**Background**

An outfitter sells to walkers, wildlife watchers and re-enactors who want vintage binoculars to use, not only to show. The surviving old pairs are often misty inside or out of line, and few people still repair them. We want to make a new hand-held pair in the style of about 1918. It will be used mostly on things more than 50 m away.

**Goals**

- Magnify five to seven times, over a field at least 6° wide.
- Stay bright at dusk: the beam reaching each eye at least 3.5 mm across.
- Suit eyes 56 to 70 mm apart, and correct each eye by 5 dioptres either way.
- Show one picture, not two: the lines of sight reaching the eyes parallel within 15 arcminutes at every setting.
- Hold its settings yet move by hand: 0.4 to 1.2 N·m for eye spacing, 0.02 to 0.10 N·m for focus.

**Constraints**

- At most 750 g with its neck strap, and at most 120 mm long along the line of sight at any focus.
- A snagged strap pulls 75 N at each end. The eye-spacing adjustment may be forced against its ends with 9 N·m, and the focus with 1 N·m.
- Rain and dust, but no immersion.
- Outside, only materials and finishes that a buyer accepts as period.
- 4,000 a year, at a works cost of no more than €250 each.

The maker is a general instrument firm with machining, presswork, finishing, an assembly room and an optical bench. It buys regularly from foundries, forges, moulders, plating shops, leatherworkers, glassworks, spring makers, engravers, gear cutters and fastener stockists.

**Design reasoning**

**Getting 110 mm of light into a short body**

I start with the picture. A 24 mm objective at 6× gives a 4 mm beam at the eye, so I take a 110 mm objective and an 18.3 mm eyepiece: 110/18.3 = 6.0.

The simplest layout has a negative eye lens and no erecting system. At these sizes the eye looks through a 4 mm image of the objective about 25 mm away. That is 9° to the eye and 1.5° in the landscape, against the 6° asked. An erecting relay gives the field, but even with a 20 mm relay the length is 110 + 4 × 20 = 190 mm, against 120. So prisms must fold the path. Roof prisms make slim tubes, but their roof edge needs very accurate grinding, which the cost aim will not carry. I use two crossed Porro prisms a side. All four are the same 36 × 18 mm piece, and each moves the beam 18 mm sideways.

Prism width follows from the beam. About 30 mm behind the middle of the objective it has narrowed to 24 × 80/110 = 17.5 mm, and the first light hole is 17.4 mm. The hole therefore trims the beam slightly; I estimate 23.9 mm of useful aperture. A 13.4 mm field stop gives 2 × atan(6.7/110) = 7.0°.

The prisms sit back to back on a shelf across the middle of the housing, in recesses with 0.05 mm clearance all round. The reflecting faces must touch nothing, so a leaf of 0.4 mm spring steel presses only on the ridge, through a card pad. One end is screwed to a post and the other is a tongue in a slot of the wall. Beam working gives about 17 N, and the pad's length and the widened middle add some. The 17 N alone holds an 18 g prism against roughly 95 g. Dots of cement fix it once it is squared.

**Two eyes, two focuses**

A centre wheel would move both eyepieces on a bridge. The bridge can rock, and its sliding tubes are harder to seal. Beyond 50 m the focus changes by less than 6²/50 = 0.7 dioptre, so users can set each eye once. I let each eyepiece focus by itself.

One dioptre is 18.3²/1000 = 0.335 mm of travel, so 2 mm each way gives 6 dioptres. On a single 1.5 mm thread the full 4 mm would take 960° of turning. Four starts give a 6 mm lead and 240°. The thread only drives: plain bores below and above it guide the cell, with 0.04 mm play over about 23 mm at mid focus. A greased rubber ring, squeezed 18 %, supplies the drag.

The lenses turn with the cell, which saves a key and a slideway but makes centring matter. The spacer between the lenses is turned to at most 0.02 mm play, so they may sit 0.01 mm off: 0.01/18.3 is 1.88 arcminutes. Turning 120° from zero to a stop moves that error by 2 × 1.88 × sin 60° = 3.26, and two opposed eyes part by 6.5. With the 0.04 mm play of the cell's guides they would part by 13, and a push on both eyepieces, at an estimated 4 each, would make it 21 against the 15 allowed. That is worth the price of a closer fit.

**A hinge that may not rattle**

Folding the halves about one axis sets the eye spacing. The eyepieces lie 37.3 mm from the axis. A swing of 44° in and 14° out from flat gives 55.2 to 72.6 mm.

A plain pin is cheapest. With 0.05 mm of play over bearings 52 mm apart, one telescope tilts 3.3 arcminutes, and the eye sees five times that: 17, more than the whole allowance. So each outer knuckle carries a phosphor bronze bush with a 60° cone, drawn into a seat in the inner knuckle by an M5 screw and two disc springs. Slight wear is taken up as the screw draws the arms inward; more needs a thinner shim. At 370 N, all of it on the cones, and with greased friction of 0.1 to 0.15, the two cones give 2 × 0.1 × 370 × 3.9/0.5 = 580 N·mm, up to 870. A shim under the lower bush, chosen at assembly, lets flanges and cones bear together.

Making castings and plates accurate enough to align themselves would cost too much. Instead, each objective sits in two nested eccentrics of 0.3 mm throw, which shift it by up to 0.6 mm. A lock ring clamps them through a tabbed washer that cannot turn, so tightening does not disturb the setting.

**Brass where it works, aluminium where it weighs**

Brass housings would look right, but the wall alone is about 154 mm round, 50 mm high and 2 mm thick. In brass that adds 90 g a side and takes the glass past 750 g. The housings are therefore die cast in aluminium A380, which 4,000 a year of each hand justifies. The walls start at 1.6 mm at the ends, with draft inside and out; the end registers are then milled and the bosses tapped. Black paint and 0.5 mm pebbled leather cover them.

The ends must open for the prisms, so the hinge arms belong to separate plates. These are hot stamped in brass CW617N, 3.5 mm thick, then milled and bored. Brass takes the 0.5 mm pitch threads well and is right for the period. Each plate locates on the housing with 0.03 mm clearance and three M2 screws.

Mounts, tubes, cells, rings and caps are turned from free-cutting brass C360 and blackened. Fits that must be true to each other are cut in one chucking. The eyecups are moulded in bakelite and then threaded. Clamps, shim and tab washers are stamped from strip, and the leather strap is cut flat. Lenses, prisms, small screws, dowels, springs and rubber rings are bought.

**Putting it together**

Coverings go on first, then prisms, padded clamps and plates. The two halves slide together, the hinge sleeve goes between them, then dowels, bushes, shim, springs and tension screw, and the scale cap. The objectives follow, with their caps, then the eyepieces: the loaded cell is run into its tube before the stop ring closes it. Plates, mounts, tubes and stop rings are bedded in a sealing compound. Last, the caps come off for alignment and go back on, and the strap is fitted.

**Against the brief**

- Magnification: met, 6.0.
- Field: met, 7.0°. The edge is soft, by an estimated 3 dioptres. That stays open: the outfitter has yet to say whether it will do, or the eyepiece needs another lens.
- Beam at the eye: met, 3.98 mm with the light hole's trim.
- Eye spacing: met, 55.2 to 72.6 mm.
- Eye correction: not yet shown. The travel gives 6 dioptres each way, but the objective's back focus may be 0.3 mm out, which takes 0.9 and leaves 5.1. The tolerances of housing, prisms and eyepiece must be added up, and the travel lengthened if they take more than the last 0.1.
- Parallel sight: to be tested, on every glass. It is 6.5 arcminutes at the drawn sizes, but a side touch on an eyepiece adds an estimated 4. With both eyepieces pushed opposite ways that gives 6.5 + 2 × 4 = 14.5 arcminutes, which leaves little for the alignment itself and is too near the limit to trust an estimate. So each glass is checked at both focus stops with that push, at both ends of the fold, and bad ones have their lenses reseated. Folding adds error if the lines of sight are not parallel to the hinge, so the objectives must be set true to its axis.
- Hinge torque: 0.58 to 0.87 N·m by calculation, to be tested.
- Focus torque: estimated 0.03 to 0.08 N·m, to be tested.
- Mass: met, 680 g.
- Length: met, 107.5 mm with the eyepieces fully out.
- Strap pull: met in the metal. The ear's bar sees about 75 MPa, half the brass's yield, and the nearest plate screw takes the whole 75 N at 36 MPa. The strap sees 8 MPa beside its stud hole; hide varies, so that is to be tested.
- Forced fold: to be tested. If top and bottom shoulders share the 9 N·m, they see 72 MPa. One pair alone would see 144 MPa, close to yield, so they must be milled alike.
- Forced focus: the thrust is at most 2π × 1/0.006 = 1,050 N, which the threads carry. But the sleeve is held on the cell by clamping friction alone, and only tightness and sealing compound keep the tube and stop ring from unscrewing, so that is to be tested.
- Rain and dust: to be tested. First the objectives, their eccentrics and the eye lenses need a seal too; the model has none there.
- Period look: not yet met. Brass, leather, black paint and bakelite are right, but the eye lenses are bought coated, and that tinted reflection is later than 1918. They must be ordered uncoated. The stainless tension screw, its springs and the edge of a dowel show under the hinge, where bright stainless would be out of period, so they are blackened.
- Cost: not costed; quotes and working times must be summed against the €250 before release. Common prisms and clamps, castings, stampings and eccentrics in place of tight fits all serve it.

Two more weak spots are mine. Fully folded, the glass tips easily when stood on its objectives. On the strap it hangs off plumb, by an estimated 30° at 70 mm eye spacing. I have still to ask the outfitter whether either matters.

design.py (build123d, millimetres) builds the pieces and their assembly, and ends with product, the parts list, where each made piece names the folder of its shop programs. Its other words: bodies: what moves as one, the first standing still; joins: how the copies of a body hold; joints: a tree, each at 0 in the pose drawn; holds_by: the pair that keeps a setting, or hand, or load; stops: copies that meet at the end of a range; order: each copy with the way it comes from, and how far; show: about six seconds of the product at work; slings: cloth or cord fast to two bodies; in_place: wound, tied or threaded where it sits; yearly: how many are made in a year; spec: the ratings, loads, sizes and flows of such a product. Part 1 of 2:

FILE: design.py
"""Prism field binoculars, 6 x 24, with eyepieces that focus one by one."""
import math
from functools import cache

from build123d import *


CUT = Mode.SUBTRACT
RIGHT, LEFT, TOP, BOTTOM = 1, -1, 1, -1


def polar(r, angle):
    return Vector(r, 0).rotate(Axis.Z, angle)


def sag(radius, d):
    """How far a lens face falls away from its vertex at diameter d."""
    return radius - math.copysign(math.sqrt(radius**2 - d**2 / 4), radius)


# Light path of the right half; the hinge axis is z. Objective f 110 over eyepiece f 18.3 gives 6 x.
PRISM_L, PRISM_W, PRISM_H, PRISM_EDGE, PRISM_ROOF, PRISM_GROOVE = 36, 18, 17.85, 0.5, 1.3, (1, 1.8)
SHIFT, SKEW = PRISM_L / 2, 24  # each prism moves the beam by SHIFT; the upper one lies at SKEW to x
EYE = Vector(35, -13)
MID = EYE - polar(SHIFT, SKEW + 90)


def spot(u, v):
    """A place in the body: u from the middle beam toward the objective, v toward the eyepiece."""
    return MID + polar(u, SKEW) + polar(v, SKEW + 90)


OBJ = spot(SHIFT, 0)
RIDGE = {TOP: spot(SHIFT / 2, 0), BOTTOM: spot(0, SHIFT / 2)}
PRISM_ANGLE = {TOP: SKEW, BOTTOM: SKEW + 90}

# Threads and small screws
FINE, RELIEF, NECK, UNDERCUT, EDGE = 0.5, 0.8, 1, 0.7, 0.25  # pitch of the rings, inner and outer reliefs, edge break
M2, M2_PITCH, M2_FREE, M2_SINK, M2_DEPTH, M2_DRILLED = 2, 0.4, 2.2, 4.4, 4.5, 5.8
KEY_W, KEY_H, KEY_SHALLOW = 1, 0.6, 0.4  # slots for a ring key
TICK_D, TICK_H = 1, 0.15  # scale marks

# Plates with hinge arms
PLATE_T, RIM_DRAFT, RIM_R = 3.5, 7, 0.8
RECESS, RECESS_PLAY, SPIGOT_L = 0.6, 0.03, 2.7  # fits the housing's register; the threads of tube and mount stop short of it
FACE_Z = {BOTTOM: 10, TOP: 65.5}  # outer faces
RIM = {BOTTOM: 2.2, TOP: 1.6}  # beyond the housing
KNUCKLE_D, BOSS_D, LAP_T, LAP_PLAY, NOTCH_D = 20, 24, 1.6, 0.2, 3
ARM_FRONT, ARM_BLENDS = -8.5, (6, 9)
FOLD_IN, FOLD_OUT = 44, 14  # eye spacing 55 to 73
INDEX_R, DATUM_R = (10.8, 13.5), (12.2, 14.5)  # marks for the hinge scale and the dioptre scale
EAR_ANGLE, EAR_AT, EAR_SLOT, EAR_BAR, EAR_DROP, EAR_BLEND = 45, 2, (11.5, 2.5), 2, 1, 2  # for the strap, high over the centre of mass

# Housing
END_Z = {end: z - end * (PLATE_T - RECESS) for end, z in FACE_Z.items()}
LOBES = [(spot(2, 19.7), 14.2), (MID, 12.8), (OBJ, 15.8)]  # corners at the lower end: centre, radius
DRAFT = 0.8
COVER_T, COVER_SEAM = 0.5, 0.2  # butt seam at the back
REGISTER, REGISTER_H, MOUNT_ROOM = 0.3, 0.8, (29.6, 3.2)  # each end is milled to fit its plate, and the lower one to clear the mount
WALL, CORE_DRAFT, CORE_R, FLOOR_R = 1.6, 2, 2, 0.8
SEAT_Z, SEAT_H, SEAT_PLAY, RIM_GAP = {TOP: 42, BOTTOM: 40.3}, 0.8, 0.05, 8  # prism seats in the shelf
WINDOWS = [(OBJ, 17.4), (MID, 15), (EYE, 15)]
BOSS_R, RIB_T, RIB_L, POST_DRAFT = 2, 1.4, 11, 1.5
SCREWS = {TOP: [spot(7.5, 29.2), spot(-9.3, 8), spot(29.7, 2)], BOTTOM: [spot(0, 31), spot(4, -11.1), spot(18.7, 18.7)]}

# Prism clamps: the tongue lies in a slot of the wall, the other end is screwed to the post
POST, POST_R = spot(12, 12), 2.2
CLAMP_L, CLAMP_W, CLAMP_T, PAD_D, PAD_T = 24.2, 4.4, 0.4, 6, 0.5
KNEE_AT, KNEE_R, TONGUE_ANGLE, TONGUE_FREE = 16, 2, 3, 10
SLOT_D, SLOT_H, SLOT_PLAY, LUG_AT = 10, 0.8, 0.1, 25.3
TONGUE_RISE = (CLAMP_L - KNEE_AT) * math.tan(math.radians(TONGUE_ANGLE))
CLAMP_Z = {end: z + end * (PRISM_H + PAD_T) for end, z in SEAT_Z.items()}
SLOT_Z = {end: z + end * (CLAMP_T + TONGUE_RISE) for end, z in CLAMP_Z.items()}
CLAMP_WAY = {end: (ridge - POST).normalized() for end, ridge in RIDGE.items()}

# Objective; z from the floor. The lock ring presses through the tab washer and the ring's lip on the cell, and this on the mount's lip.
MOUNT_D, CAP_H = 31, 1
CAP_TOP, CAP_BORE, CAP_KEY, CAP_TEETH, CAP_KNURL = 3.5, 26, 29.5, 160, 0.15  # slots in its face and a milled rim
MOUTH_THREAD, MOUTH_TOP, MOUNT_SEAT, SEAT_TOP, MOUNT_THREAD, MOUNT_BORE = 29.5, 5.8, 29, 9.3, 30, 28
LOCK_Z, LOCK_NOSE, LOCK_BORE, WASHER_D, WASHER_T = (3.7, 6), 0.7, 27.4, 28.8, 0.5
KEYWAY_D, KEYWAY_AT, KEYWAY_TOP, TAB_D = 2, 14, 7, 1.8  # keeps the washer from turning with the lock ring
RING_Z, RING_BORE, RING_LIP, THROW, FIT = (6.5, 9.1), 27.3, 25.8, 0.3, 0.04  # the two throws shift the lens by up to 0.6
OBJ_CELL_FOOT, OBJ_SEAT, OBJ_CELL_TOP, MOUNT_TOP, MOUNT_LIP = 7.3, 8, 15, 15.8, 25.6
APERTURE, RETAINER_THREAD, RETAINER_BORE, RETAINER_H = 24, 25.6, 23.6, 2
OBJ_D, OBJ_R, OBJ_T, GLASS_PLAY = 25, (59, -50, -191), (4.2, 2.2), 0.1  # crown first
OBJ_Z = OBJ_SEAT - sag(OBJ_R[0], APERTURE)  # front vertex
RETAINER_Z = OBJ_Z + sum(OBJ_T) + sag(OBJ_R[2], RETAINER_BORE)
OBJ_REAR = OBJ_Z + sum(OBJ_T) + sag(OBJ_R[2], OBJ_D)
RETAINER_TOP, THREAD_TOP = RETAINER_Z + RETAINER_H, FACE_Z[BOTTOM] + SPIGOT_L

# Eyepiece; z from the top plate, at 0 dioptres
TUBE_D = 23
TUBE_TOP, TUBE_THREAD, TUBE_FOOT, GUIDE_D = 25.3, 21, -SPIGOT_L, 18.5
FOCUS_D, FOCUS_CORE, FOCUS_PITCH, STARTS, FOCUS_PLAY, FLAT, FLANK = 20.5, 19.2, 1.5, 4, 0.1, 0.6, 15  # trapezoidal
TRAVEL, COLLAR_Z, RUN_OUT, RUN_OUT_D = 2, (15, 19.5), 1.6, 20.8  # travel each way, 6 dioptres
LEAD = FOCUS_PITCH * STARTS
DRAG_CORD, GROOVE_D, GROOVE_Z = 1, 20.1, (10, 11.4)  # squeezed 18 %
STOP_THREAD, STOP_PILOT, STOP_PILOT_Z, STOP_NECK, STOP_TOP = 21.5, 21.6, 24.7, 0.8, 26.3  # the stop ring is the cell's upper guide
CELL_D, CELL_FOOT, CELL_TOP, NOSE_THREAD, CELL_CONE = GUIDE_D - FIT, 3.5, 32.5, 15.5, 26
IMAGE_Z, FIELD_STOP_D, FIELD_STOP_THREAD, FIELD_BORE, FIELD_STOP_FOOT, LIP = 3.2, 13.4, 16.6, 14.6, 2.1, 0.5  # field 7 degrees
FIELD_D, FIELD_R, FIELD_T, FIELD_Z = 16, 18, 3.4, 10.3
OCULAR_D, OCULAR_R, OCULAR_T, OCULAR_CLEAR, OCULAR_Z = 12.5, (11.38, -11.49, -89.92), (4.6, 1.1), 11.2, 31.9  # Kellner: crown toward the field lens, flint toward the eye
SPACER_Z = (FIELD_Z + FIELD_T - sag(FIELD_R, FIELD_BORE), OCULAR_Z - sum(OCULAR_T) + sag(OCULAR_R[0], OCULAR_CLEAR))
OCULAR_REAR, OCULAR_SEAT = (OCULAR_Z + sag(OCULAR_R[2], d) for d in (OCULAR_D, OCULAR_CLEAR))
SLEEVE_D, SLEEVE_Z = 25.5, (10.5, 29.5)
SLEEVE_BORE, FLANGE_Z, FLANGE_BORE, PILOT_TOP = 23.3, 28.5, 16, 29.4  # the flange is centred on a pilot of the cell
SKIRT_D, KNURL_D, KNURL_Z, KNURL_EDGE = (25, 26.4), 27, (15, 25.5), 0.6
KNURL_TEETH, KNURL_ROWS, KNURL_DEPTH = 96, 12, 0.25  # diamonds round the band, rows of them
PIN_D, PIN_DEPTH, PIN_Z, PIN_ANGLE = 1, 0.7, 14.2, 130  # small blind hole in the skirt
DIOPTRE, DIOPTRES, TICK_L, INDEX_Z, INDEX_ANGLE = 20, 4, 2, (3, 12), 35  # degrees a dioptre; ticks each way
CLAMP_RING_THREAD, CUP_PITCH, GRUB_AT, GRUB_L = 23, 0.75, 9.4, 3
CUP_FOOT_D, CUP_D, CUP_WIDEST, CUP_RIM_D, CUP_TOP, CUP_BLEND, CUP_R = 26.5, 32.4, 36.5, 31.4, 40, 5, 1.2
CUP_TAPPED, CUP_ROOM, CUP_HOLE, CUP_FLOOR, CUP_MOUTH = 33.7, 35, 13, 36.2, 28

# Hinge: each bush is pressed into an outer knuckle, and its greased cone is drawn into a seat of the inner one, without play
HINGE_D, COLLAR_D, COLLAR_H = 9, 13, 1.5
HINGE_Z = (FACE_Z[BOTTOM] + PLATE_T, FACE_Z[TOP] - PLATE_T)
HINGE_BORE, STUB_D, BUSH_D, BUSH_TIGHT, BUSH_FLANGE = 7, 6.8, 9, 0.02, 14.4
BUSH_T, BUSH_L = {TOP: 0.8, BOTTOM: 1.2}, {TOP: 14.5, BOTTOM: 7}
CONE_D, CONE_ANGLE = 8.6, 60  # the seat's mouth, and its included angle
SHIM_T, SHIM_BORE, SHIM_HOLE = {TOP: 0, BOTTOM: 0.3}, 9.1, 1.6  # chosen from 0.1 to 0.5 so that flanges and cones bear together
DOWEL_D, DOWEL_L, DOWEL_AT, DOWEL_FREE = 1.5, 3, 5.8, 1.55  # keys bush to knuckle; shut in by the other knuckle and the cap or spring
M5, M5_FREE, M5_PITCH, TENSION_L = 5, 5.3, 0.8, 50
DISC_D, DISC_BORE, DISC_T, DISC_CONE, DISC_SET = 12, 5.2, 0.6, 0.35, 0.2  # two rim to rim, 370 N; the hinge turns at 0.5 to 0.9 N m
SCALE_D, SCALE_NECK, SCALE_Z = 20, 12.5, (0.1, 0.4, 2.1, 2.9)  # foot, rim, cone, top; from the top plate
DOWEL_TOP, DOWEL_ROOM = 1.4, 1.5  # over the plate, and in the cap
SCALE_MM, SCALE_TICK, SCALE_ROOM = (56, 60, 64, 68, 72), (7.8, 9.4), BUSH_FLANGE + 0.2
HEAD_D, HEAD_H, HEAD_RIM = 10.5, 1.8, 1
CAP_SCREW_L, HEAD_SLOT = 8, 0.8

# Strap and its fittings
STRAP_W, STRAP_T, CREASE_AT, CREASE = 9, 1.5, 3, 0.3
WINDING = [  # each fold: flat before it, skew of its line, angle, inner radius
    (10, 16, -159, 2), (11, -31, -60, 3), (23.5, -27, -50, 2.5), (11.5, 58, -110, 2),  # from the left stud, up and over the plate
    (22.5, -12, -65, 7.5), (12.5, -47, -60, 12.5), (27, 41, -84, 8), (17, 5, -88, 6.5),  # down across the left body, under the arm
    (46, -2, -95, 7.5), (21.5, 10, -106, 4), (10.5, 16, 17, 8.5), (39, 2, -95, 2.5), (32, 3, -106, 5),
    (56, -9, -77, 4), (19, 17, -85, 3.5), (22, -69, -35, 3.5), (26.5, 22, -93, 6.5), (20.5, -10, -90, 8),
    (21.5, -74, -76, 2.5), (24, 30, 88, 3.5), (11.5, -16, 163, 2.5), (10, 24, -60, 3.5),
    (56.5, 11, -90, 6), (20.5, -8, -94, 4), (14.5, -67, 81, 2.5), (30.5, -45, 33, 4.5), (7, -31, 46, 5), (2.5, -30, 11, 4),  # under the arm, up, and round the right eyepiece
    (9, -38, 103, 4), (26.2, 17.7, -125.9, 6.5), (33.6, -18, -183.5, 2), (5.7, 16, 17.7, 2.5),  # down behind the right body to its stud
]
LAST_RUN, SPARE_FLAT, SPARE_D = 6.4, 30, 1.2  # the flat before this fold has a spare slit, which ends in a small hole
BIGHT_DOWN, BIGHT_R, BIGHT_TILT, JOG, JOG_R, TAIL = 1, 1.5, 7, 22, 4, 8  # each end is folded back round the bar of an ear
STUD_D, STUD_T, STUD_NECK, STUD_GRIP, STUD_AT = 7, 0.8, 3, 3.2, Vector(0, 13.8, -BIGHT_R - STRAP_T)  # from the bight's middle
BARB_D, BARB_TIP, BARB_Z, SLIT_L, SLIT_W = 6, 2.4, (-1.6, -0.4), 4.5, 0.15  # the inner head is buttoned through a slit at each hole


def rod(d, z0, z1, mode=Mode.ADD, at=(0, 0)):
    with Locations(Vector(at) + (0, 0, (z0 + z1) / 2)):
        Cylinder(d / 2, abs(z1 - z0), mode=mode)


def spigot(d, shoulder, tip, neck=NECK):
    """An outside thread with the neck in which it runs out."""
    rod(d - UNDERCUT, shoulder, tip)
    rod(d, shoulder + math.copysign(neck, tip - shoulder), tip)


def revolved(*points, mode=Mode.ADD):
    """A solid of revolution about z, from points (diameter, z)."""
    ends = [(0, points[-1][1]), (0, points[0][1])]
    revolve(Face(Wire.make_polygon([(d / 2, 0, z) for d, z in [*points, *ends]])), Axis.Z, mode=mode)


def key_slots(z, width=KEY_W, depth=KEY_H):
    with Locations((0, 0, z)):
        Box(width, 2 * MOUNT_D, 2 * depth, mode=CUT)


def circles(part, d, *heights):
    return [e for e in part.edges().filter_by(GeomType.CIRCLE) if abs(2 * e.radius - d) < 0.01 and any(abs(e.arc_center.Z - z) < 0.01 for z in heights)]


def sides(part):
    return part.faces().filter_by(lambda face: abs(face.normal_at().Z) < 0.5)


def tick(a, b):
    """The room that a ball cutter sweeps from a to b."""
    with BuildPart() as cut:
        with BuildSketch(Plane(a, z_dir=(b - a).cross(a), x_dir=b - a)):
            SlotCenterPoint(((b - a).length / 2, 0), (0, 0), TICK_D)
            split(bisect_by=Plane.XZ)
        revolve(axis=Axis(a, b - a))
    return cut.part


def handed(part, side):
    return part if side == RIGHT else part.mirror(Plane.YZ)


def flank(a, b):
    """The flat side that touches two lobes: its outward normal, and its distance from the hinge."""
    way = b[0] - a[0]
    normal = way.normalized().rotate(Axis.Z, -math.degrees(math.acos((a[1] - b[1]) / way.length)))
    return normal, normal.dot(a[0]) + a[1]


FLANKS = [flank(LOBES[k - 1], LOBES[k]) for k in range(3)]  # back, hinge side, front


def corners(z, grow):
    """Where the drafted sides would meet at height z, moved out by grow."""
    grow -= (z - END_Z[BOTTOM]) * math.tan(math.radians(DRAFT))
    pairs = zip(FLANKS, FLANKS[1:] + FLANKS[:1])
    return [(n * (b + grow) - m * (a + grow)).rotate(Axis.Z, 90) / n.cross(m).Z for (n, a), (m, b) in pairs]


def section(z, grow):
    with BuildSketch() as sketch:
        Polygon(*corners(z, grow), align=None)
        for corner, (_, r) in zip(corners(z, grow), LOBES):
            fillet(sketch.vertices().sort_by_distance(corner)[0], r + grow)
    return sketch.sketch


def body(z0, z1, grow=0):
    with BuildPart() as part:
        for z in (z0, z1):
            with BuildSketch(Plane.XY.offset(z)):
                add(section(z, grow))
        loft(ruled=True)
    return part.part


def back_plane(side=RIGHT):
    """In the middle of the covering's back: y up, z outward."""
    normal, z = FLANKS[0][0], sum(HINGE_Z) / 2
    middle = (LOBES[0][0] + LOBES[2][0]) / 2
    at = middle + normal * normal.dot(corners(z, COVER_T)[0] - middle)
    out = Vector(side * normal.X, normal.Y, math.tan(math.radians(DRAFT)))
    return Plane((side * at.X, at.Y, z), x_dir=Vector(0, 0, 1).cross(out), z_dir=out)


def register(end, play=0):
    """The milled outline of the housing's end."""
    return section(END_Z[end], play - REGISTER)


EAR = Location(corners(END_Z[TOP], -LOBES[2][1])[2] + polar(LOBES[2][1] + EAR_AT, EAR_ANGLE), EAR_ANGLE - 90)  # middle of its slot; y outward
EAR_SIZE = [size + 2 * EAR_BAR for size in EAR_SLOT]


@cache
def core(end, stock=0):
    """The room on one side of the prism shelf, with stock on the end and on the post."""
    floor = SEAT_Z[end] + end * SEAT_H
    bosses = SCREWS[end] + [POST + CLAMP_WAY[TOP] * LUG_AT] * (end == TOP)
    with BuildPart() as room:
        with BuildSketch(Plane.XY.offset(floor)) as outline:
            add(section(END_Z[end], -WALL))
            with Locations(bosses):
                Circle(BOSS_R, mode=CUT)
            fillet([v for v in outline.vertices() if any(abs((Vector(v) - b).length - BOSS_R) < 0.01 for b in bosses)], CORE_R)
        extrude(amount=END_Z[end] + end * stock - floor)
        draft(sides(room), Plane((0, 0, END_Z[end]), z_dir=(0, 0, -end)), CORE_DRAFT)
        with BuildSketch(Plane.XY.offset(CLAMP_Z[end] + end * stock)):  # post for the clamp
            with Locations(POST):
                Circle(POST_R)
        extrude(amount=PRISM_H + 1, dir=(0, 0, -end), taper=-POST_DRAFT, mode=CUT)
        with BuildSketch(Plane.XY.offset(CLAMP_Z[end] - end * RIB_T)):  # rib from there to the back wall
            with Locations(Location(POST, SKEW + 45)):
                Rectangle(RIB_L, RIB_T, align=(Align.MIN, Align.CENTER))
        extrude(amount=PRISM_H, dir=(0, 0, -end), taper=-POST_DRAFT, mode=CUT)
        fillet(room.faces().sort_by(Axis.Z)[0 if end == TOP else -1].edges(), FLOOR_R)
    return room.part


@cache
def housing():
    with BuildPart() as part:
        add(body(END_Z[BOTTOM], END_Z[TOP]))
        for end in (TOP, BOTTOM):
            add(core(end), mode=CUT)
            with BuildSketch(Plane.XY.offset(SEAT_Z[end])):
                with Locations(RIDGE[end]):
                    SlotOverall(PRISM_L + 2 * SEAT_PLAY, PRISM_W + 2 * SEAT_PLAY, rotation=PRISM_ANGLE[end])
            extrude(amount=end * PRISM_H, mode=CUT)
            with BuildSketch(Plane.XY.offset(END_Z[end])):
                add(section(END_Z[end], WALL))
                add(register(end), mode=CUT)
            extrude(amount=-end * REGISTER_H, mode=CUT)
            rod(SLOT_D, SLOT_Z[end], SLOT_Z[end] - end * SLOT_H, CUT, POST + CLAMP_WAY[end] * (CLAMP_L + SLOT_PLAY - SLOT_D / 2))
            for at, z in [(POST, CLAMP_Z[end])] + [(s, END_Z[end]) for s in SCREWS[end]]:
                rod(M2, z, z - end * M2_DEPTH, CUT, at)
                rod(M2 - M2_PITCH, z, z - end * M2_DRILLED, CUT, at)
        with BuildSketch(Plane.XY.offset(SEAT_Z[BOTTOM])):  # the lower seat's rim is opened where a light hole passes it
            SlotCenterPoint((MID + OBJ) / 2, MID, RIM_GAP)
        extrude(amount=-2 * SEAT_H, mode=CUT)
        for at, d in WINDOWS:
            rod(d, SEAT_Z[BOTTOM] - SEAT_H, SEAT_Z[TOP] + SEAT_H, CUT, at)
        rod(MOUNT_ROOM[0], 0, END_Z[BOTTOM] + MOUNT_ROOM[1], CUT, OBJ)
    return part.part


def make_housing(side):
    return handed(housing(), side)


def make_covering(side):
    with BuildPart() as part:  # cut from hide that is embossed with a pebble grain, which is drawn smooth
        add(body(*HINGE_Z, COVER_T))
        add(body(END_Z[BOTTOM], END_Z[TOP]), mode=CUT)
        with Locations(back_plane()):
            Box(COVER_SEAM, 2 * FACE_Z[TOP], 4 * COVER_T, mode=CUT)
    return handed(part.part, side)


@cache
def plate_blank(end):
    """The plate and its arm with the rounded rim; z = 0 is the middle of its thickness."""
    lobe = (corners(END_Z[end], 0)[0] - corners(END_Z[BOTTOM], 0)[0] + LOBES[0][0], LOBES[0][1] + RIM[end])
    back = flank(lobe, (Vector(), BOSS_D / 2))[0]
    with BuildPart() as part:
        with BuildSketch() as sketch:
            add(section(END_Z[end], RIM[end]))
            Circle(BOSS_D / 2)
            Polygon((0, ARM_FRONT), (lobe[0].X, ARM_FRONT), lobe[0] + back * lobe[1], back * BOSS_D / 2, align=None)
            for k, r in enumerate(ARM_BLENDS):
                fillet([v for v in sketch.vertices().sort_by(Axis.X) if abs(v.Y - ARM_FRONT) < 0.01][-k], r)
            if end == TOP:
                with Locations(EAR):
                    SlotOverall(*EAR_SIZE)
                    Rectangle(EAR_SIZE[0], EAR_SIZE[1], align=(Align.CENTER, Align.MAX))
                fillet([sketch.vertices().sort_by_distance((EAR * Pos(k * EAR_SIZE[0] / 2, -EAR_AT)).position)[0] for k in (-1, 1)], EAR_BLEND)
        extrude(amount=PLATE_T / 2)
        draft(sides(part), Plane.XY, RIM_DRAFT)
        fillet(part.edges().group_by(Axis.Z)[-1], RIM_R)
        mirror(about=Plane.XY)
    return part.part


STOP_ANGLES = (FOLD_IN / 2 - 90, 90 - FOLD_OUT / 2)  # shoulders that meet at the ends of the swing
NOTCHES = [polar(KNUCKLE_D / 2 + LAP_PLAY, a) + polar(NOTCH_D / 2, a + way * 90) for a, way in zip(STOP_ANGLES, (-1, 1))]


def plate_marks(side):
    return [[EYE + polar(r, 90 + INDEX_ANGLE) for r in DATUM_R]] + [[Vector(r, 0) for r in INDEX_R]] * (side == RIGHT)

def make_plate(end, side):
    """The left plates have the outer knuckles, the right ones the inner."""
    face, lap = end * PLATE_T / 2, side * end
    with BuildPart() as part:
        add(plate_blank(end))
        with BuildSketch():
            Polygon((0, 0), polar(BOSS_D, STOP_ANGLES[1]), (-BOSS_D, BOSS_D), (-BOSS_D, -BOSS_D), polar(BOSS_D, STOP_ANGLES[0]), align=None)
            Circle(KNUCKLE_D / 2, mode=CUT)
            with Locations(NOTCHES):
                Circle(NOTCH_D / 2)
        extrude(amount=PLATE_T, both=True, mode=CUT)
        rod(KNUCKLE_D + 2 * LAP_PLAY, lap * PLATE_T, lap * (LAP_T - PLATE_T / 2), CUT)
        with BuildSketch(Plane.XY.offset(-face)):
            add(register(end, RECESS_PLAY))
        extrude(amount=end * RECESS, mode=CUT)
        rod(BUSH_D if side == LEFT else HINGE_BORE, -PLATE_T, PLATE_T, CUT)
        rod(TUBE_THREAD if end == TOP else MOUNT_THREAD, -PLATE_T, PLATE_T, CUT, EYE if end == TOP else OBJ)
        with Locations([Location(s + (0, 0, face), (90 - 90 * end, 0, 0)) for s in SCREWS[end]]):
            CounterSinkHole(M2_FREE / 2, M2_SINK / 2, counter_sink_angle=90)
        if side == LEFT:
            rod(DOWEL_D, -PLATE_T, PLATE_T, CUT, (DOWEL_AT, 0))
        else:
            with Locations(Location((0, 0, end * (LAP_T - PLATE_T / 2)), (90 - 90 * end, 0, 0))):
                CounterSinkHole(HINGE_BORE / 2, CONE_D / 2, counter_sink_angle=CONE_ANGLE)
        if end == TOP:
            with BuildSketch():
                with Locations(EAR):
                    SlotOverall(*EAR_SLOT)
            extrude(amount=PLATE_T, both=True, mode=CUT)
            with Locations(Pos(Z=face) * EAR):
                Box(2 * EAR_SIZE[0], EAR_SIZE[1], 2 * EAR_DROP, align=(Align.CENTER, Align.MIN, Align.CENTER), mode=CUT)
            for ends in plate_marks(side):
                add(tick(*(p + (0, 0, face + TICK_D / 2 - TICK_H) for p in ends)), mode=CUT)
    return handed(part.part, side)


def make_prism():
    with BuildPart() as part:
        with BuildSketch(Plane.XZ):
            Polygon((-PRISM_L / 2, 0), (PRISM_L / 2, 0), (PRISM_L / 2, PRISM_EDGE), (PRISM_ROOF / 2, PRISM_H), (-PRISM_ROOF / 2, PRISM_H), (-PRISM_L / 2, PRISM_EDGE), align=None)
        extrude(amount=PRISM_W / 2, both=True)
        with BuildSketch():
            SlotOverall(PRISM_L, PRISM_W)
        extrude(amount=PRISM_H, mode=Mode.INTERSECT)
        Box(PRISM_GROOVE[0], PRISM_W, 2 * PRISM_GROOVE[1], mode=CUT)
    return part.part


PAD_AT = (RIDGE[TOP] - POST).length


@cache
def clamp_outline():
    with BuildSketch() as sketch:
        SlotCenterPoint(((CLAMP_L - CLAMP_W / 2) / 2, 0), (0, 0), CLAMP_W)
        with Locations((PAD_AT, 0)):
            Circle(PAD_D / 2)
        fillet([v for v in sketch.vertices() if abs(v.X - PAD_AT) < PAD_D / 2 and abs(v.Y) > 1], CLAMP_W / 2)
        Circle(M2_FREE / 2, mode=CUT)
    return sketch.sketch


def make_prism_clamp():
    with BuildPart() as part:
        with BuildSketch(Plane.XZ):
            with BuildLine(mode=Mode.PRIVATE) as line:
                FilletPolyline((-CLAMP_W, 0), (KNEE_AT, 0), (CLAMP_L, TONGUE_RISE), radius=KNEE_R + CLAMP_T / 2)
            with Locations((0, CLAMP_T / 2)):
                add(Face(line.wire().offset_2d(CLAMP_T / 2)))
        extrude(amount=PAD_D, both=True)
        extrude(clamp_outline(), CLAMP_W, both=True, mode=Mode.INTERSECT)
    return part.part


def make_prism_pad():
    with BuildPart() as part:
        rod(PAD_D, 0, PAD_T)
    return part.part


def lens(d, top, r_top, low, r_low):
    """Glass between two round faces; a radius above 0 is centred below its vertex."""
    with BuildPart() as part:
        with BuildSketch(Plane.XZ):
            with BuildLine():
                a = ThreePointArc(*[(x / 2, top - sag(r_top, x)) for x in (0, d / 2, d)])
                b = ThreePointArc(*[(x / 2, low - sag(r_low, x)) for x in (0, d / 2, d)]) if r_low else Line((0, low), (d / 2, low))
                Line(a @ 0, b @ 0)
                Line(a @ 1, b @ 1)
            make_face()
        revolve(axis=Axis.Z)
    return part.part


def make_doublet(d, radii, thick, k):
    """The crown (k = 0) or the flint (k = 1); the flint's rear edge lies on z = 0."""
    rear = sag(radii[2], d)
    return lens(d, rear + sum(thick[k:]), radii[k], rear + sum(thick[k + 1 :]), radii[k + 1])


def make_field_lens():
    return lens(FIELD_D, FIELD_T, FIELD_R, 0, None)


def make_objective_mount():
    with BuildPart() as part:
        rod(MOUNT_D, CAP_H, FACE_Z[BOTTOM])
        chamfer(circles(part, MOUNT_D, CAP_H), EDGE)
        rod(MOUNT_THREAD - UNDERCUT, FACE_Z[BOTTOM], MOUNT_TOP)
        rod(MOUNT_THREAD, FACE_Z[BOTTOM] + NECK, THREAD_TOP)
        rod(MOUNT_LIP, 0, MOUNT_TOP, CUT)
        rod(MOUNT_BORE, 0, OBJ_CELL_TOP, CUT)
        rod(MOUNT_SEAT, 0, SEAT_TOP, CUT)
        rod(MOUTH_THREAD, 0, MOUTH_TOP, CUT)
        rod(KEYWAY_D, 0, KEYWAY_TOP, CUT, (0, KEYWAY_AT))
    return part.part


def make_objective_cap():
    with BuildPart() as part:
        rod(MOUNT_D, 0, CAP_H)
        chamfer(circles(part, MOUNT_D, 0, CAP_H), EDGE)
        with BuildSketch():
            Polygon(*[polar(MOUNT_D / 2 - CAP_KNURL * (k % 2), 180 * k / CAP_TEETH) for k in range(2 * CAP_TEETH)], align=None)
        extrude(amount=CAP_H, mode=Mode.INTERSECT)
        spigot(MOUTH_THREAD, CAP_H, CAP_TOP)
        rod(CAP_BORE, 0, CAP_TOP, CUT)
        with BuildSketch():
            SlotOverall(CAP_KEY, KEY_W, rotation=90)
        extrude(amount=KEY_H, mode=CUT)
    return part.part


def make_lock_ring():
    with BuildPart() as part:
        rod(WASHER_D, *LOCK_Z)
        rod(MOUTH_THREAD, LOCK_Z[0], LOCK_Z[1] - LOCK_NOSE)
        rod(LOCK_BORE, *LOCK_Z, CUT)
        key_slots(LOCK_Z[0])
    return part.part


def make_tab_washer():
    with BuildPart() as part:
        rod(WASHER_D, 0, WASHER_T)
        rod(TAB_D, 0, WASHER_T, at=(0, KEYWAY_AT))
        rod(LOCK_BORE, 0, WASHER_T, CUT)
    return part.part


def make_eccentric_ring():
    """Its lip and slots show inside the lock ring."""
    with BuildPart() as part:
        rod(MOUNT_SEAT - FIT, *RING_Z)
        rod(RING_LIP, *RING_Z, CUT, (THROW, 0))
        rod(RING_BORE, OBJ_CELL_FOOT, RING_Z[1], CUT, (THROW, 0))
        key_slots(RING_Z[0], depth=KEY_SHALLOW)
    return part.part


def make_eccentric_cell():
    """About the lens's axis; the outside is off centre. Its slots show inside the ring's lip."""
    with BuildPart() as part:
        rod(RING_BORE - FIT, OBJ_CELL_FOOT, OBJ_CELL_TOP, at=(THROW, 0))
        rod(APERTURE, 0, OBJ_CELL_TOP, CUT)
        rod(OBJ_D + GLASS_PLAY, OBJ_SEAT, OBJ_CELL_TOP, CUT)
        rod(RETAINER_THREAD, RETAINER_Z - RELIEF / 2, OBJ_CELL_TOP, CUT)
        key_slots(OBJ_CELL_FOOT, depth=KEY_SHALLOW)
    return part.part


def make_lens_retainer():
    with BuildPart() as part:
        rod(RETAINER_THREAD, RETAINER_Z, RETAINER_TOP)
        rod(RETAINER_BORE, RETAINER_Z, RETAINER_TOP, CUT)
        key_slots(RETAINER_TOP, depth=KEY_SHALLOW)
    return part.part


STOPS_Z = (COLLAR_Z[0] - TRAVEL, COLLAR_Z[1] + TRAVEL)  # the tube's shoulder and the stop ring's foot


def focus_grooves(root, crest, z0, z1, phase):
    """Cuts the focusing thread from z0 to z1; on +x the middle of a groove lies at z = phase."""
    mouth = crest + math.copysign(0.2, crest - root)
    wide = FLAT + abs(mouth - root) * math.tan(math.radians(FLANK))
    section = Face(Wire.make_polygon([(root / 2, 0, -FLAT / 2), (mouth / 2, 0, -wide / 2), (mouth / 2, 0, wide / 2), (root / 2, 0, FLAT / 2)]))
    turn = Solid.sweep(section, Edge.make_helix(LEAD, LEAD, root / 2), is_frenet=True)
    for k in range(math.floor((z0 - LEAD) / FOCUS_PITCH), math.ceil(z1 / FOCUS_PITCH) + 1):
        add(Pos(Z=phase + k * FOCUS_PITCH) * turn, mode=CUT)


def make_eyepiece_tube():
    threaded = (STOPS_Z[0] + RUN_OUT, STOPS_Z[1] - RELIEF)
    with BuildPart() as nut:
        rod(STOP_THREAD, *threaded)
        rod(FOCUS_CORE + FOCUS_PLAY, *threaded, CUT)
        focus_grooves(FOCUS_D + FOCUS_PLAY, FOCUS_CORE + FOCUS_PLAY, *threaded, FOCUS_PITCH / 2)
    with BuildPart() as part:
        rod(TUBE_D, 0, TUBE_TOP)
        spigot(TUBE_THREAD, 0, TUBE_FOOT)
        rod(GUIDE_D, TUBE_FOOT, TUBE_TOP, CUT)
        rod(GROOVE_D, *GROOVE_Z, CUT)
        rod(RUN_OUT_D, STOPS_Z[0], TUBE_TOP, CUT)
        rod(STOP_THREAD, threaded[0], TUBE_TOP, CUT)
        rod(STOP_PILOT, STOP_PILOT_Z - FINE / 2, TUBE_TOP, CUT)
        add(nut.part)
        add(tick(*(Vector(0, (TUBE_D + TICK_D) / 2 - TICK_H, z) for z in INDEX_Z)), mode=CUT)  # cut with the tube screwed home, in line with its plate's mark
    return part.part


def make_stop_ring():
    with BuildPart() as part:
        rod(TUBE_D, TUBE_TOP, STOP_TOP)
        rod(STOP_PILOT - FIT / 2, STOP_PILOT_Z, TUBE_TOP)
        spigot(STOP_THREAD, STOP_PILOT_Z, STOPS_Z[1], STOP_NECK)
        rod(GUIDE_D, STOPS_Z[1], STOP_TOP, CUT)
        key_slots(STOP_TOP)
    return part.part


FIELD_SEAT, OCULAR_BORE = FIELD_D + GLASS_PLAY, OCULAR_D + GLASS_PLAY
CELL_BORE = [(FIELD_SEAT, CELL_FOOT), (FIELD_SEAT, CELL_CONE), (OCULAR_BORE, CELL_CONE + (FIELD_D - OCULAR_D) / 2), (OCULAR_BORE, OCULAR_SEAT), (OCULAR_CLEAR, OCULAR_SEAT), (OCULAR_CLEAR, CELL_TOP)]


def make_lens_cell():
    with BuildPart() as part:
        rod(FOCUS_D, *COLLAR_Z)
        focus_grooves(FOCUS_CORE, FOCUS_D, *COLLAR_Z, 0)
        rod(CELL_D, CELL_FOOT, FLANGE_Z)
        rod(FLANGE_BORE - FIT, FLANGE_Z, PILOT_TOP)
        spigot(NOSE_THREAD, PILOT_TOP, CELL_TOP)
        revolved(*CELL_BORE, mode=CUT)
        rod(FIELD_STOP_THREAD, 0, FIELD_Z + RELIEF, CUT)
    return part.part


SPACER_D = FIELD_SEAT - FIT / 2  # its rims centre both lenses, which must run true as the cell turns
SPACER_CONE = (FIELD_BORE - OCULAR_CLEAR) / 2
SPACER_CHAMFER = SPACER_CONE + 0.2


def make_lens_spacer():
    low, top = SPACER_Z
    with BuildPart() as part:
        rod(SPACER_D, low, top)
        chamfer(circles(part, SPACER_D, top), SPACER_CHAMFER)
        revolved((FIELD_BORE, low), (FIELD_BORE, top - SPACER_CONE - LIP), (OCULAR_CLEAR, top - LIP), (OCULAR_CLEAR, top), mode=CUT)
    return part.part


def make_field_stop():
    with BuildPart() as part:
        rod(FIELD_STOP_THREAD, FIELD_STOP_FOOT, FIELD_Z)
        rod(FIELD_STOP_D, FIELD_STOP_FOOT, FIELD_Z, CUT)
        rod(FIELD_BORE, IMAGE_Z, FIELD_Z, CUT)
        key_slots(FIELD_STOP_FOOT)
    return part.part


SKIRT = [(SKIRT_D[0], SLEEVE_Z[0]), (SKIRT_D[1], KNURL_Z[0]), (KNURL_D, KNURL_Z[0] + KNURL_EDGE)]
NECKED = [(SLEEVE_D, SLEEVE_Z[1]), (SLEEVE_D, KNURL_Z[1]), (KNURL_D, KNURL_Z[1] - KNURL_EDGE)]
DIOPTRE_TICKS = [90 + k * DIOPTRE for k in range(-DIOPTRES, DIOPTRES + 1)]
TICK_AT = (SKIRT_D[0] + TICK_D) / 2 - TICK_H


KNURLED = (SKIRT[-1][1], NECKED[-1][1])


def knurl():
    """The band of little pyramids; their tips lie on the knurl's diameter, proud of the sleeve."""
    node = lambda i, j: polar(KNURL_D / 2 - KNURL_DEPTH * ((i + j) % 2), 180 * i / KNURL_TEETH) + (0, 0, KNURLED[0] + (KNURLED[1] - KNURLED[0]) * j / KNURL_ROWS)
    rims = [[node(i, j) for i in range(2 * KNURL_TEETH)] for j in (0, KNURL_ROWS)]
    tips = [(i, j) for i in range(2 * KNURL_TEETH) for j in range(KNURL_ROWS + 1) if (i + j) % 2 == 0]
    facets = [[node(i, j), node(i + u, j), node(i, j + v)] for i, j in tips for u in (-1, 1) for v in (-1, 1) if 0 <= j + v <= KNURL_ROWS]
    return Solid(Shell([Face(Wire.make_polygon(points)) for points in rims + facets])).fix()


def make_focus_sleeve():
    with BuildPart() as part:
        revolved(*SKIRT)
        revolved(*NECKED)
        rod(FLANGE_BORE, 0, SLEEVE_Z[1], CUT)
        for angle in DIOPTRE_TICKS:
            rod(TICK_D, 0, SLEEVE_Z[0] + TICK_L, CUT, polar(TICK_AT, angle))
        with Locations(Plane(polar(SKIRT_D[1] / 2, 90 + PIN_ANGLE) + (0, 0, PIN_Z), z_dir=polar(1, 90 + PIN_ANGLE))):
            Cylinder(PIN_D / 2, 2 * PIN_DEPTH, mode=CUT)
        add(knurl())
        rod(SLEEVE_BORE, 0, FLANGE_Z, CUT)
    return part.part


def make_clamp_ring():
    with BuildPart() as part:
        rod(CLAMP_RING_THREAD, SLEEVE_Z[1], CELL_TOP)
        rod(NOSE_THREAD, SLEEVE_Z[1], CELL_TOP, CUT)
        for k in (-1, 1):
            rod(M2, SLEEVE_Z[1], CELL_TOP, CUT, (k * GRUB_AT, 0))
        key_slots(CELL_TOP)
    return part.part


def cup_blank():
    """The eyecup before its thread is cut."""
    with BuildPart() as part:
        with BuildSketch(Plane.XZ) as sketch:
            Polygon((CUP_HOLE / 2, SLEEVE_Z[1]), (CUP_FOOT_D / 2, SLEEVE_Z[1]), (CUP_D / 2, CUP_WIDEST), (CUP_RIM_D / 2, CUP_TOP), (CUP_MOUTH / 2, CUP_TOP), (CUP_HOLE / 2, CUP_FLOOR), align=None)
            fillet(sketch.vertices().sort_by(Axis.X)[-1], CUP_BLEND)
            fillet(sketch.vertices().group_by(Axis.Y)[-1], CUP_R)
        revolve(axis=Axis.Z)
    return part.part


def make_eyecup():
    with BuildPart() as part:
        add(cup_blank())
        rod(CLAMP_RING_THREAD, 0, CUP_TAPPED, CUT)
        rod(CLAMP_RING_THREAD - CUP_PITCH, 0, CUP_ROOM, CUT)
    return part.part


SLEEVE_L = HINGE_Z[1] - HINGE_Z[0] - FIT  # faced to slip between the inner knuckles, which then close on it


def make_hinge_sleeve():
    with BuildPart() as part:
        rod(HINGE_D, 0, SLEEVE_L)
        for z in (0, SLEEVE_L - COLLAR_H):
            rod(COLLAR_D, z, z + COLLAR_H)
        chamfer(circles(part, COLLAR_D, 0, SLEEVE_L), EDGE)
        rod(HINGE_BORE, 0, SLEEVE_L, CUT)
    return part.part


def bush_shank(end):
    """From the tip to the flange: stub, cone and press seat."""
    cone = lambda d: (d, LAP_T - PLATE_T - SHIM_T[end] + (d - CONE_D) / 2 / math.tan(math.radians(CONE_ANGLE / 2)))
    return [(STUB_D - 2 * EDGE, -BUSH_L[end]), (STUB_D, EDGE - BUSH_L[end]), cone(STUB_D), cone(BUSH_D + BUSH_TIGHT), (BUSH_D + BUSH_TIGHT, 0)]


def make_bush(end):
    """The upper bush is tapped M5, the lower one is plain."""
    with BuildPart() as part:
        revolved(*bush_shank(end))
        rod(BUSH_FLANGE, 0, BUSH_T[end])
        rod(M5 if end == TOP else M5_FREE, -BUSH_L[end], BUSH_T[end], CUT)
        rod(DOWEL_FREE, 0, BUSH_T[end], CUT, (-DOWEL_AT, 0))
    return part.part


def make_hinge_shim():
    with BuildPart() as part:
        rod(BUSH_FLANGE, 0, SHIM_T[BOTTOM])
        rod(SHIM_BORE, 0, SHIM_T[BOTTOM], CUT)
        rod(SHIM_HOLE, 0, SHIM_T[BOTTOM], CUT, (-DOWEL_AT, 0))
    return part.part


def scale_ticks():
    """Start and end of the cutter's centre for each eye spacing."""
    slope = (SCALE_Z[2] - SCALE_Z[1]) / ((SCALE_D - SCALE_NECK) / 2)
    height = lambda r: SCALE_Z[1] + (SCALE_D / 2 - r) * slope + (TICK_D / 2 - TICK_H) * math.hypot(1, slope)
    fold = lambda mm: 2 * math.degrees(math.acos(mm / 2 / EYE.length) - math.acos(EYE.X / EYE.length))
    return [[polar(r, -fold(mm)) + (0, 0, height(r)) for r in SCALE_TICK] for mm in SCALE_MM]


def make_scale_cap():
    foot, rim, cone, top = SCALE_Z
    with BuildPart() as part:
        revolved((SCALE_D, foot), (SCALE_D, rim), (SCALE_NECK, cone), (SCALE_NECK, top))
        rod(SCALE_ROOM, 0, BUSH_T[TOP], CUT)
        rod(M5_FREE, 0, top, CUT)
        rod(DOWEL_FREE, 0, DOWEL_ROOM, CUT, (-DOWEL_AT, 0))
        for ends in scale_ticks():
            add(tick(*ends), mode=CUT)
    return part.part


def make_cap_screw():
    with BuildPart() as part:
        with BuildSketch(Plane.XZ):
            with BuildLine():
                TangentArc((0, HEAD_H), (HEAD_D / 2, HEAD_RIM), tangent=(1, 0))
                Polyline((HEAD_D / 2, HEAD_RIM), (HEAD_D / 2, 0), (0, 0), (0, HEAD_H))
            make_face()
        revolve(axis=Axis.Z)
        rod(M5, -CAP_SCREW_L, 0)
        key_slots(HEAD_H, depth=HEAD_SLOT)
    return part.part

def make_disc_spring():
    with BuildPart() as part:
        with BuildSketch(Plane.XZ):
            Polygon((DISC_D / 2, 0), (DISC_D / 2, DISC_T), (DISC_BORE / 2, DISC_T + DISC_CONE), (DISC_BORE / 2, DISC_CONE), align=None)
        revolve(axis=Axis.Z)
    return part.part


def make_pan_screw(d, length, head, high, slot):
    with BuildPart() as part:
        rod(head, 0, high)
        fillet(circles(part, head, high), 0.35 * high)
        key_slots(high, slot, high / 2)
        rod(d, -length, 0)
        chamfer(circles(part, d, -length), 0.12 * d)
    return part.part


def make_plate_screw(length=6, head=3.8, high=1.2):
    """ISO 2009 M2; z = 0 is the plate's face."""
    with BuildPart() as part:
        revolved((M2, -length), (M2, -high), (head, (head - M2) / 2 - high), (head, 0))
        key_slots(0, 0.5, 0.5)
    return part.part


def make_grub_screw():
    with BuildPart() as part:
        rod(M2, -GRUB_L, 0)
        chamfer(circles(part, M2, -GRUB_L), EDGE)
        with BuildSketch():
            RegularPolygon(0.45, 6, major_radius=False)
        extrude(amount=-1.2, mode=CUT)
    return part.part


def make_dowel():
    with BuildPart() as part:
        rod(DOWEL_D, 0, DOWEL_L)
        chamfer(circles(part, DOWEL_D, 0, DOWEL_L), 0.2)
    return part.part


def make_drag_ring():
    with BuildPart() as part:
        Torus((GUIDE_D + DRAG_CORD) / 2, DRAG_CORD / 2)
    return part.part


def make_strap_stud():
    with BuildPart() as part:
        revolved((BARB_TIP, BARB_Z[0]), (BARB_D, BARB_Z[1]), (BARB_D, 0))
        rod(STUD_NECK, 0, STUD_GRIP)
        rod(STUD_D, STUD_GRIP, STUD_GRIP + STUD_T)
    return part.part


def bight_place(side):
    """On the axis of the fold round an ear's bar: y toward the stud, which hangs below it, z outward."""
    bar = (EAR * Pos(Y=(EAR_SLOT[1] + EAR_BAR) / 2)).position
    out = polar(1, 90 - side * (90 - EAR_ANGLE))
    return Plane((side * bar.X, bar.Y, FACE_Z[TOP] - EAR_DROP - BIGHT_DOWN), x_dir=out.cross(Vector(0, 0, 1)), z_dir=out).location * Rot(X=BIGHT_TILT)


def strap_folds():
    """All folds from tip to tip, and the flat at the last tip."""
    bight, jog, turn = BIGHT_R + STRAP_T / 2, JOG_R + STRAP_T / 2, math.radians(JOG)
    slope = (2 * bight - (STUD_GRIP - STRAP_T) - (bight + jog) * (1 - math.cos(turn))) / math.sin(turn)
    inner = STUD_AT.Y
    tip = TAIL + inner - (bight + jog) * math.sin(turn) - slope * math.cos(turn)
    first = [(tip, 0, JOG, JOG_R), (slope, 0, -180 - JOG, BIGHT_R), (inner + WINDING[0][0], *WINDING[0][1:])]
    return first + WINDING[1:] + [(LAST_RUN + inner, 0, -180 - JOG, BIGHT_R), (slope, 0, JOG, JOG_R)], tip


def strap_tip():
    """x along the strap, z out of its grain side, in the middle of its thickness."""
    return bight_place(LEFT) * Plane(STUD_AT + (0, TAIL, STUD_GRIP - STRAP_T / 2), x_dir=(0, -1, 0), z_dir=(0, 0, 1)).location


def make_strap():
    """A straight strip, carried from fold to fold; a skew fold winds it along a helix."""
    half = [(STRAP_W / 2, -STRAP_T / 2), (STRAP_W / 2, STRAP_T / 2), (CREASE_AT + CREASE, STRAP_T / 2), (CREASE_AT, STRAP_T / 2 - CREASE), (CREASE_AT - CREASE, STRAP_T / 2)]
    profile = half + [(-y, z) for y, z in half[::-1]]
    cross = lambda place, lean: [(place * Pos(y * lean, y, z)).position for y, z in profile]
    (folds, tip), place = strap_folds(), strap_tip()
    runs, flats = [[cross(place, 0)]], []
    for flat, skew, angle, radius in folds:
        flats.append(place * Pos(X=flat / 2))
        line, lean, r = polar(1, 90 - skew), math.tan(math.radians(skew)), math.copysign(radius + STRAP_T / 2, angle)
        steps = [place * Pos(line * (r * math.radians(a) * lean) + (flat, 0, r)) * Location((0, 0, 0), line, -a) * Pos(Z=-r) for a in (angle * k / 10 for k in range(11))]
        runs[-1].append(cross(steps[0], lean))
        runs += [[cross(step, lean) for step in steps], [cross(place := steps[-1], lean)]]
    runs[-1].append(cross(place * Pos(X=tip), 0))
    faces = [Face(Wire.make_polygon(end)) for end in (runs[0][0], runs[-1][-1])]
    for run in runs:
        rails = [Edge.make_spline(list(p)) if len(p) > 2 else Edge.make_line(*p) for p in zip(*run)]
        faces += [Face.make_surface_from_curves(rails[k - 1], rails[k]) for k in range(len(profile))]
    with BuildPart() as part:
        add(Solid(Shell(faces)).fix())
        with Locations(flats[SPARE_FLAT]):
            Box(SLIT_L, SLIT_W, 2 * STRAP_T, mode=CUT)
            with Locations((SLIT_L / 2, 0)):
                Cylinder(SPARE_D / 2, 2 * STRAP_T, mode=CUT)
        with Locations([bight_place(side) * Pos(STUD_AT) for side in (LEFT, RIGHT)]):
            Cylinder(STUD_NECK / 2, 3 * STUD_GRIP, mode=CUT)
            with Locations((0, SLIT_L / 2, STRAP_T / 2), (0, -SLIT_L / 2, STUD_GRIP - STRAP_T / 2)):  # away from where the stud bears
                Box(SLIT_W, SLIT_L, STUD_GRIP / 2, mode=CUT)
    return part.part


def at(point, z, side=RIGHT, angle=0):
    """A place of the right half, or its mirror image."""
    return Location((side * point.X, point.Y, z), angle * side)


def facing(point, z, side, end, way=Vector(1, 0)):
    """The same, with z toward that end and x along way."""
    return Plane((side * point.X, point.Y, z), x_dir=(side * way.X, way.Y, 0), z_dir=(0, 0, end)).location


SIDES, ENDS, HUB = (LEFT, RIGHT), (TOP, BOTTOM), Vector()
OBJECTIVES = [at(OBJ, 0, s) for s in SIDES]
EYEPIECES = [at(EYE, FACE_Z[TOP], s, INDEX_ANGLE) for s in SIDES]
CLAMPS = [facing(POST, CLAMP_Z[e], s, e, CLAMP_WAY[e]) for s in SIDES for e in ENDS]
SPRING_Z = FACE_Z[BOTTOM] - SHIM_T[BOTTOM] - BUSH_T[BOTTOM] - (DISC_T + DISC_CONE - DISC_SET)  # where the rims of the discs meet
TENSION_Z = SPRING_Z - (DISC_T + DISC_CONE - DISC_SET)

if __name__ == "__main__":
    def copies(piece, places, offset=Location()):
        return [place * offset * piece for place in places]

    assembly = Compound(children=[
        make_housing(LEFT),  # Left housing-1
        make_housing(RIGHT),  # Right housing-1
        make_covering(LEFT),  # Left covering-1
        make_covering(RIGHT),  # Right covering-1
        Pos(Z=FACE_Z[TOP] - PLATE_T / 2) * make_plate(TOP, LEFT),  # Left top plate-1
        Pos(Z=FACE_Z[TOP] - PLATE_T / 2) * make_plate(TOP, RIGHT),  # Right top plate-1
        Pos(Z=FACE_Z[BOTTOM] + PLATE_T / 2) * make_plate(BOTTOM, LEFT),  # Left bottom plate-1
        Pos(Z=FACE_Z[BOTTOM] + PLATE_T / 2) * make_plate(BOTTOM, RIGHT),  # Right bottom plate-1
        *copies(make_plate_screw(), [facing(p, FACE_Z[e], s, e) for s in SIDES for e in ENDS for p in SCREWS[e]]),  # Plate screw
        *copies(make_prism(), [facing(RIDGE[e], SEAT_Z[e], s, e, polar(1, PRISM_ANGLE[e])) for s in SIDES for e in ENDS]),  # Prism
        *copies(make_prism_clamp(), CLAMPS),  # Prism clamp
        *copies(make_prism_pad(), CLAMPS, Pos(PAD_AT, 0, -PAD_T)),  # Prism pad
        *copies(make_pan_screw(M2, 4, 3, 1.1, 0.5), CLAMPS, Pos(Z=CLAMP_T)),  # Clamp screw
        *copies(make_objective_mount(), OBJECTIVES),  # Objective mount
        *copies(make_eccentric_ring(), OBJECTIVES),  # Eccentric ring
        *copies(make_eccentric_cell(), OBJECTIVES),  # Eccentric cell
        *copies(make_doublet(OBJ_D, OBJ_R, OBJ_T, 0), OBJECTIVES, Pos(Z=OBJ_REAR) * Rot(X=180)),  # Objective crown
        *copies(make_doublet(OBJ_D, OBJ_R, OBJ_T, 1), OBJECTIVES, Pos(Z=OBJ_REAR) * Rot(X=180)),  # Objective flint
        *copies(make_lens_retainer(), OBJECTIVES),  # Lens retainer
        *copies(make_tab_washer(), OBJECTIVES, Pos(Z=LOCK_Z[1])),  # Tab washer
        *copies(make_lock_ring(), OBJECTIVES),  # Lock ring
        *copies(make_objective_cap(), OBJECTIVES),  # Objective cap
        *copies(make_eyepiece_tube(), EYEPIECES),  # Eyepiece tube
        *copies(make_drag_ring(), EYEPIECES, Pos(Z=sum(GROOVE_Z) / 2)),  # Drag ring
        *copies(make_stop_ring(), EYEPIECES),  # Stop ring
        *copies(make_lens_cell(), EYEPIECES),  # Lens cell
        *copies(make_doublet(OCULAR_D, OCULAR_R, OCULAR_T, 0), EYEPIECES, Pos(Z=OCULAR_REAR) * Rot(X=180)),  # Eye lens crown
        *copies(make_doublet(OCULAR_D, OCULAR_R, OCULAR_T, 1), EYEPIECES, Pos(Z=OCULAR_REAR) * Rot(X=180)),  # Eye lens flint
        *copies(make_lens_spacer(), EYEPIECES),  # Lens spacer
        *copies(make_field_lens(), EYEPIECES, Pos(Z=FIELD_Z)),  # Field lens
        *copies(make_field_stop(), EYEPIECES),  # Field stop
        *copies(make_focus_sleeve(), EYEPIECES),  # Focus sleeve
        *copies(make_clamp_ring(), EYEPIECES),  # Clamp ring
        *copies(make_grub_screw(), [e * Pos(k * GRUB_AT, 0, SLEEVE_Z[1] + GRUB_L) for e in EYEPIECES for k in (-1, 1)]),  # Grub screw
        *copies(make_eyecup(), EYEPIECES),  # Eyecup
        Pos(Z=HINGE_Z[0] + FIT / 2) * make_hinge_sleeve(),  # Hinge sleeve-1
        facing(HUB, FACE_Z[TOP], RIGHT, TOP) * make_bush(TOP),  # Tapped bush-1
        facing(HUB, FACE_Z[BOTTOM] - SHIM_T[BOTTOM], RIGHT, BOTTOM) * make_bush(BOTTOM),  # Plain bush-1
        facing(HUB, FACE_Z[BOTTOM], RIGHT, BOTTOM) * make_hinge_shim(),  # Hinge shim-1
        *copies(make_dowel(), [facing(HUB, FACE_Z[e], RIGHT, e) for e in ENDS], Pos(-DOWEL_AT, 0, DOWEL_TOP - DOWEL_L)),  # Dowel
        *copies(make_disc_spring(), [facing(HUB, SPRING_Z, RIGHT, e) for e in ENDS]),  # Disc spring
        facing(HUB, TENSION_Z, RIGHT, BOTTOM) * make_pan_screw(M5, TENSION_L, 9.5, 3, 1.2),  # Tension screw-1
        Pos(Z=FACE_Z[TOP]) * make_scale_cap(),  # Scale cap-1
        Pos(Z=FACE_Z[TOP] + SCALE_Z[3]) * Rot(Z=90) * make_cap_screw(),  # Cap screw-1
        *copies(make_strap_stud(), [bight_place(s) for s in SIDES], Pos(STUD_AT)),  # Strap stud
        make_strap(),  # Strap-1
    ])


def made(name, material, finish, **more):
    return {name: {"folder": name.lower().replace(" ", "_"), "material": material, "finish": finish, **more}}


def thread(d, pitch, z0, z1, male=True, at=(0, 0)):
    return {"male": male, "d": d, "pitch": pitch, "from": [*tuple(at)[:2], z0], "to": [*tuple(at)[:2], z1]}


def glass(name, grams):
    return {"bought": name, "material": "glass", "finish": "clear glass", "grams": grams}


def screw(name, material, finish, grams, *threads):
    return {"bought": name, "material": material, "finish": finish, "grams": grams, "threads": list(threads)}


def mirrored(point, side):
    return (side * point.X, point.Y)


BRASS, BLACK = "brass C360", "blackened brass"
NAMES = {LEFT: "Left", RIGHT: "Right"}
pieces = {}
for side, name in NAMES.items():
    pieces |= made(f"{name} housing", "aluminium A380", "black paint")
    pieces |= made(f"{name} covering", "leather", "#2b2a28 pebble-grained leather")
    pieces |= made(f"{name} top plate", "brass CW617N", "brass", threads=[thread(TUBE_THREAD, FINE, PLATE_T / 2, RECESS - PLATE_T / 2, False, mirrored(EYE, side))])
    pieces |= made(f"{name} bottom plate", "brass CW617N", "brass", threads=[thread(MOUNT_THREAD, FINE, -PLATE_T / 2, PLATE_T / 2 - RECESS, False, mirrored(OBJ, side))])
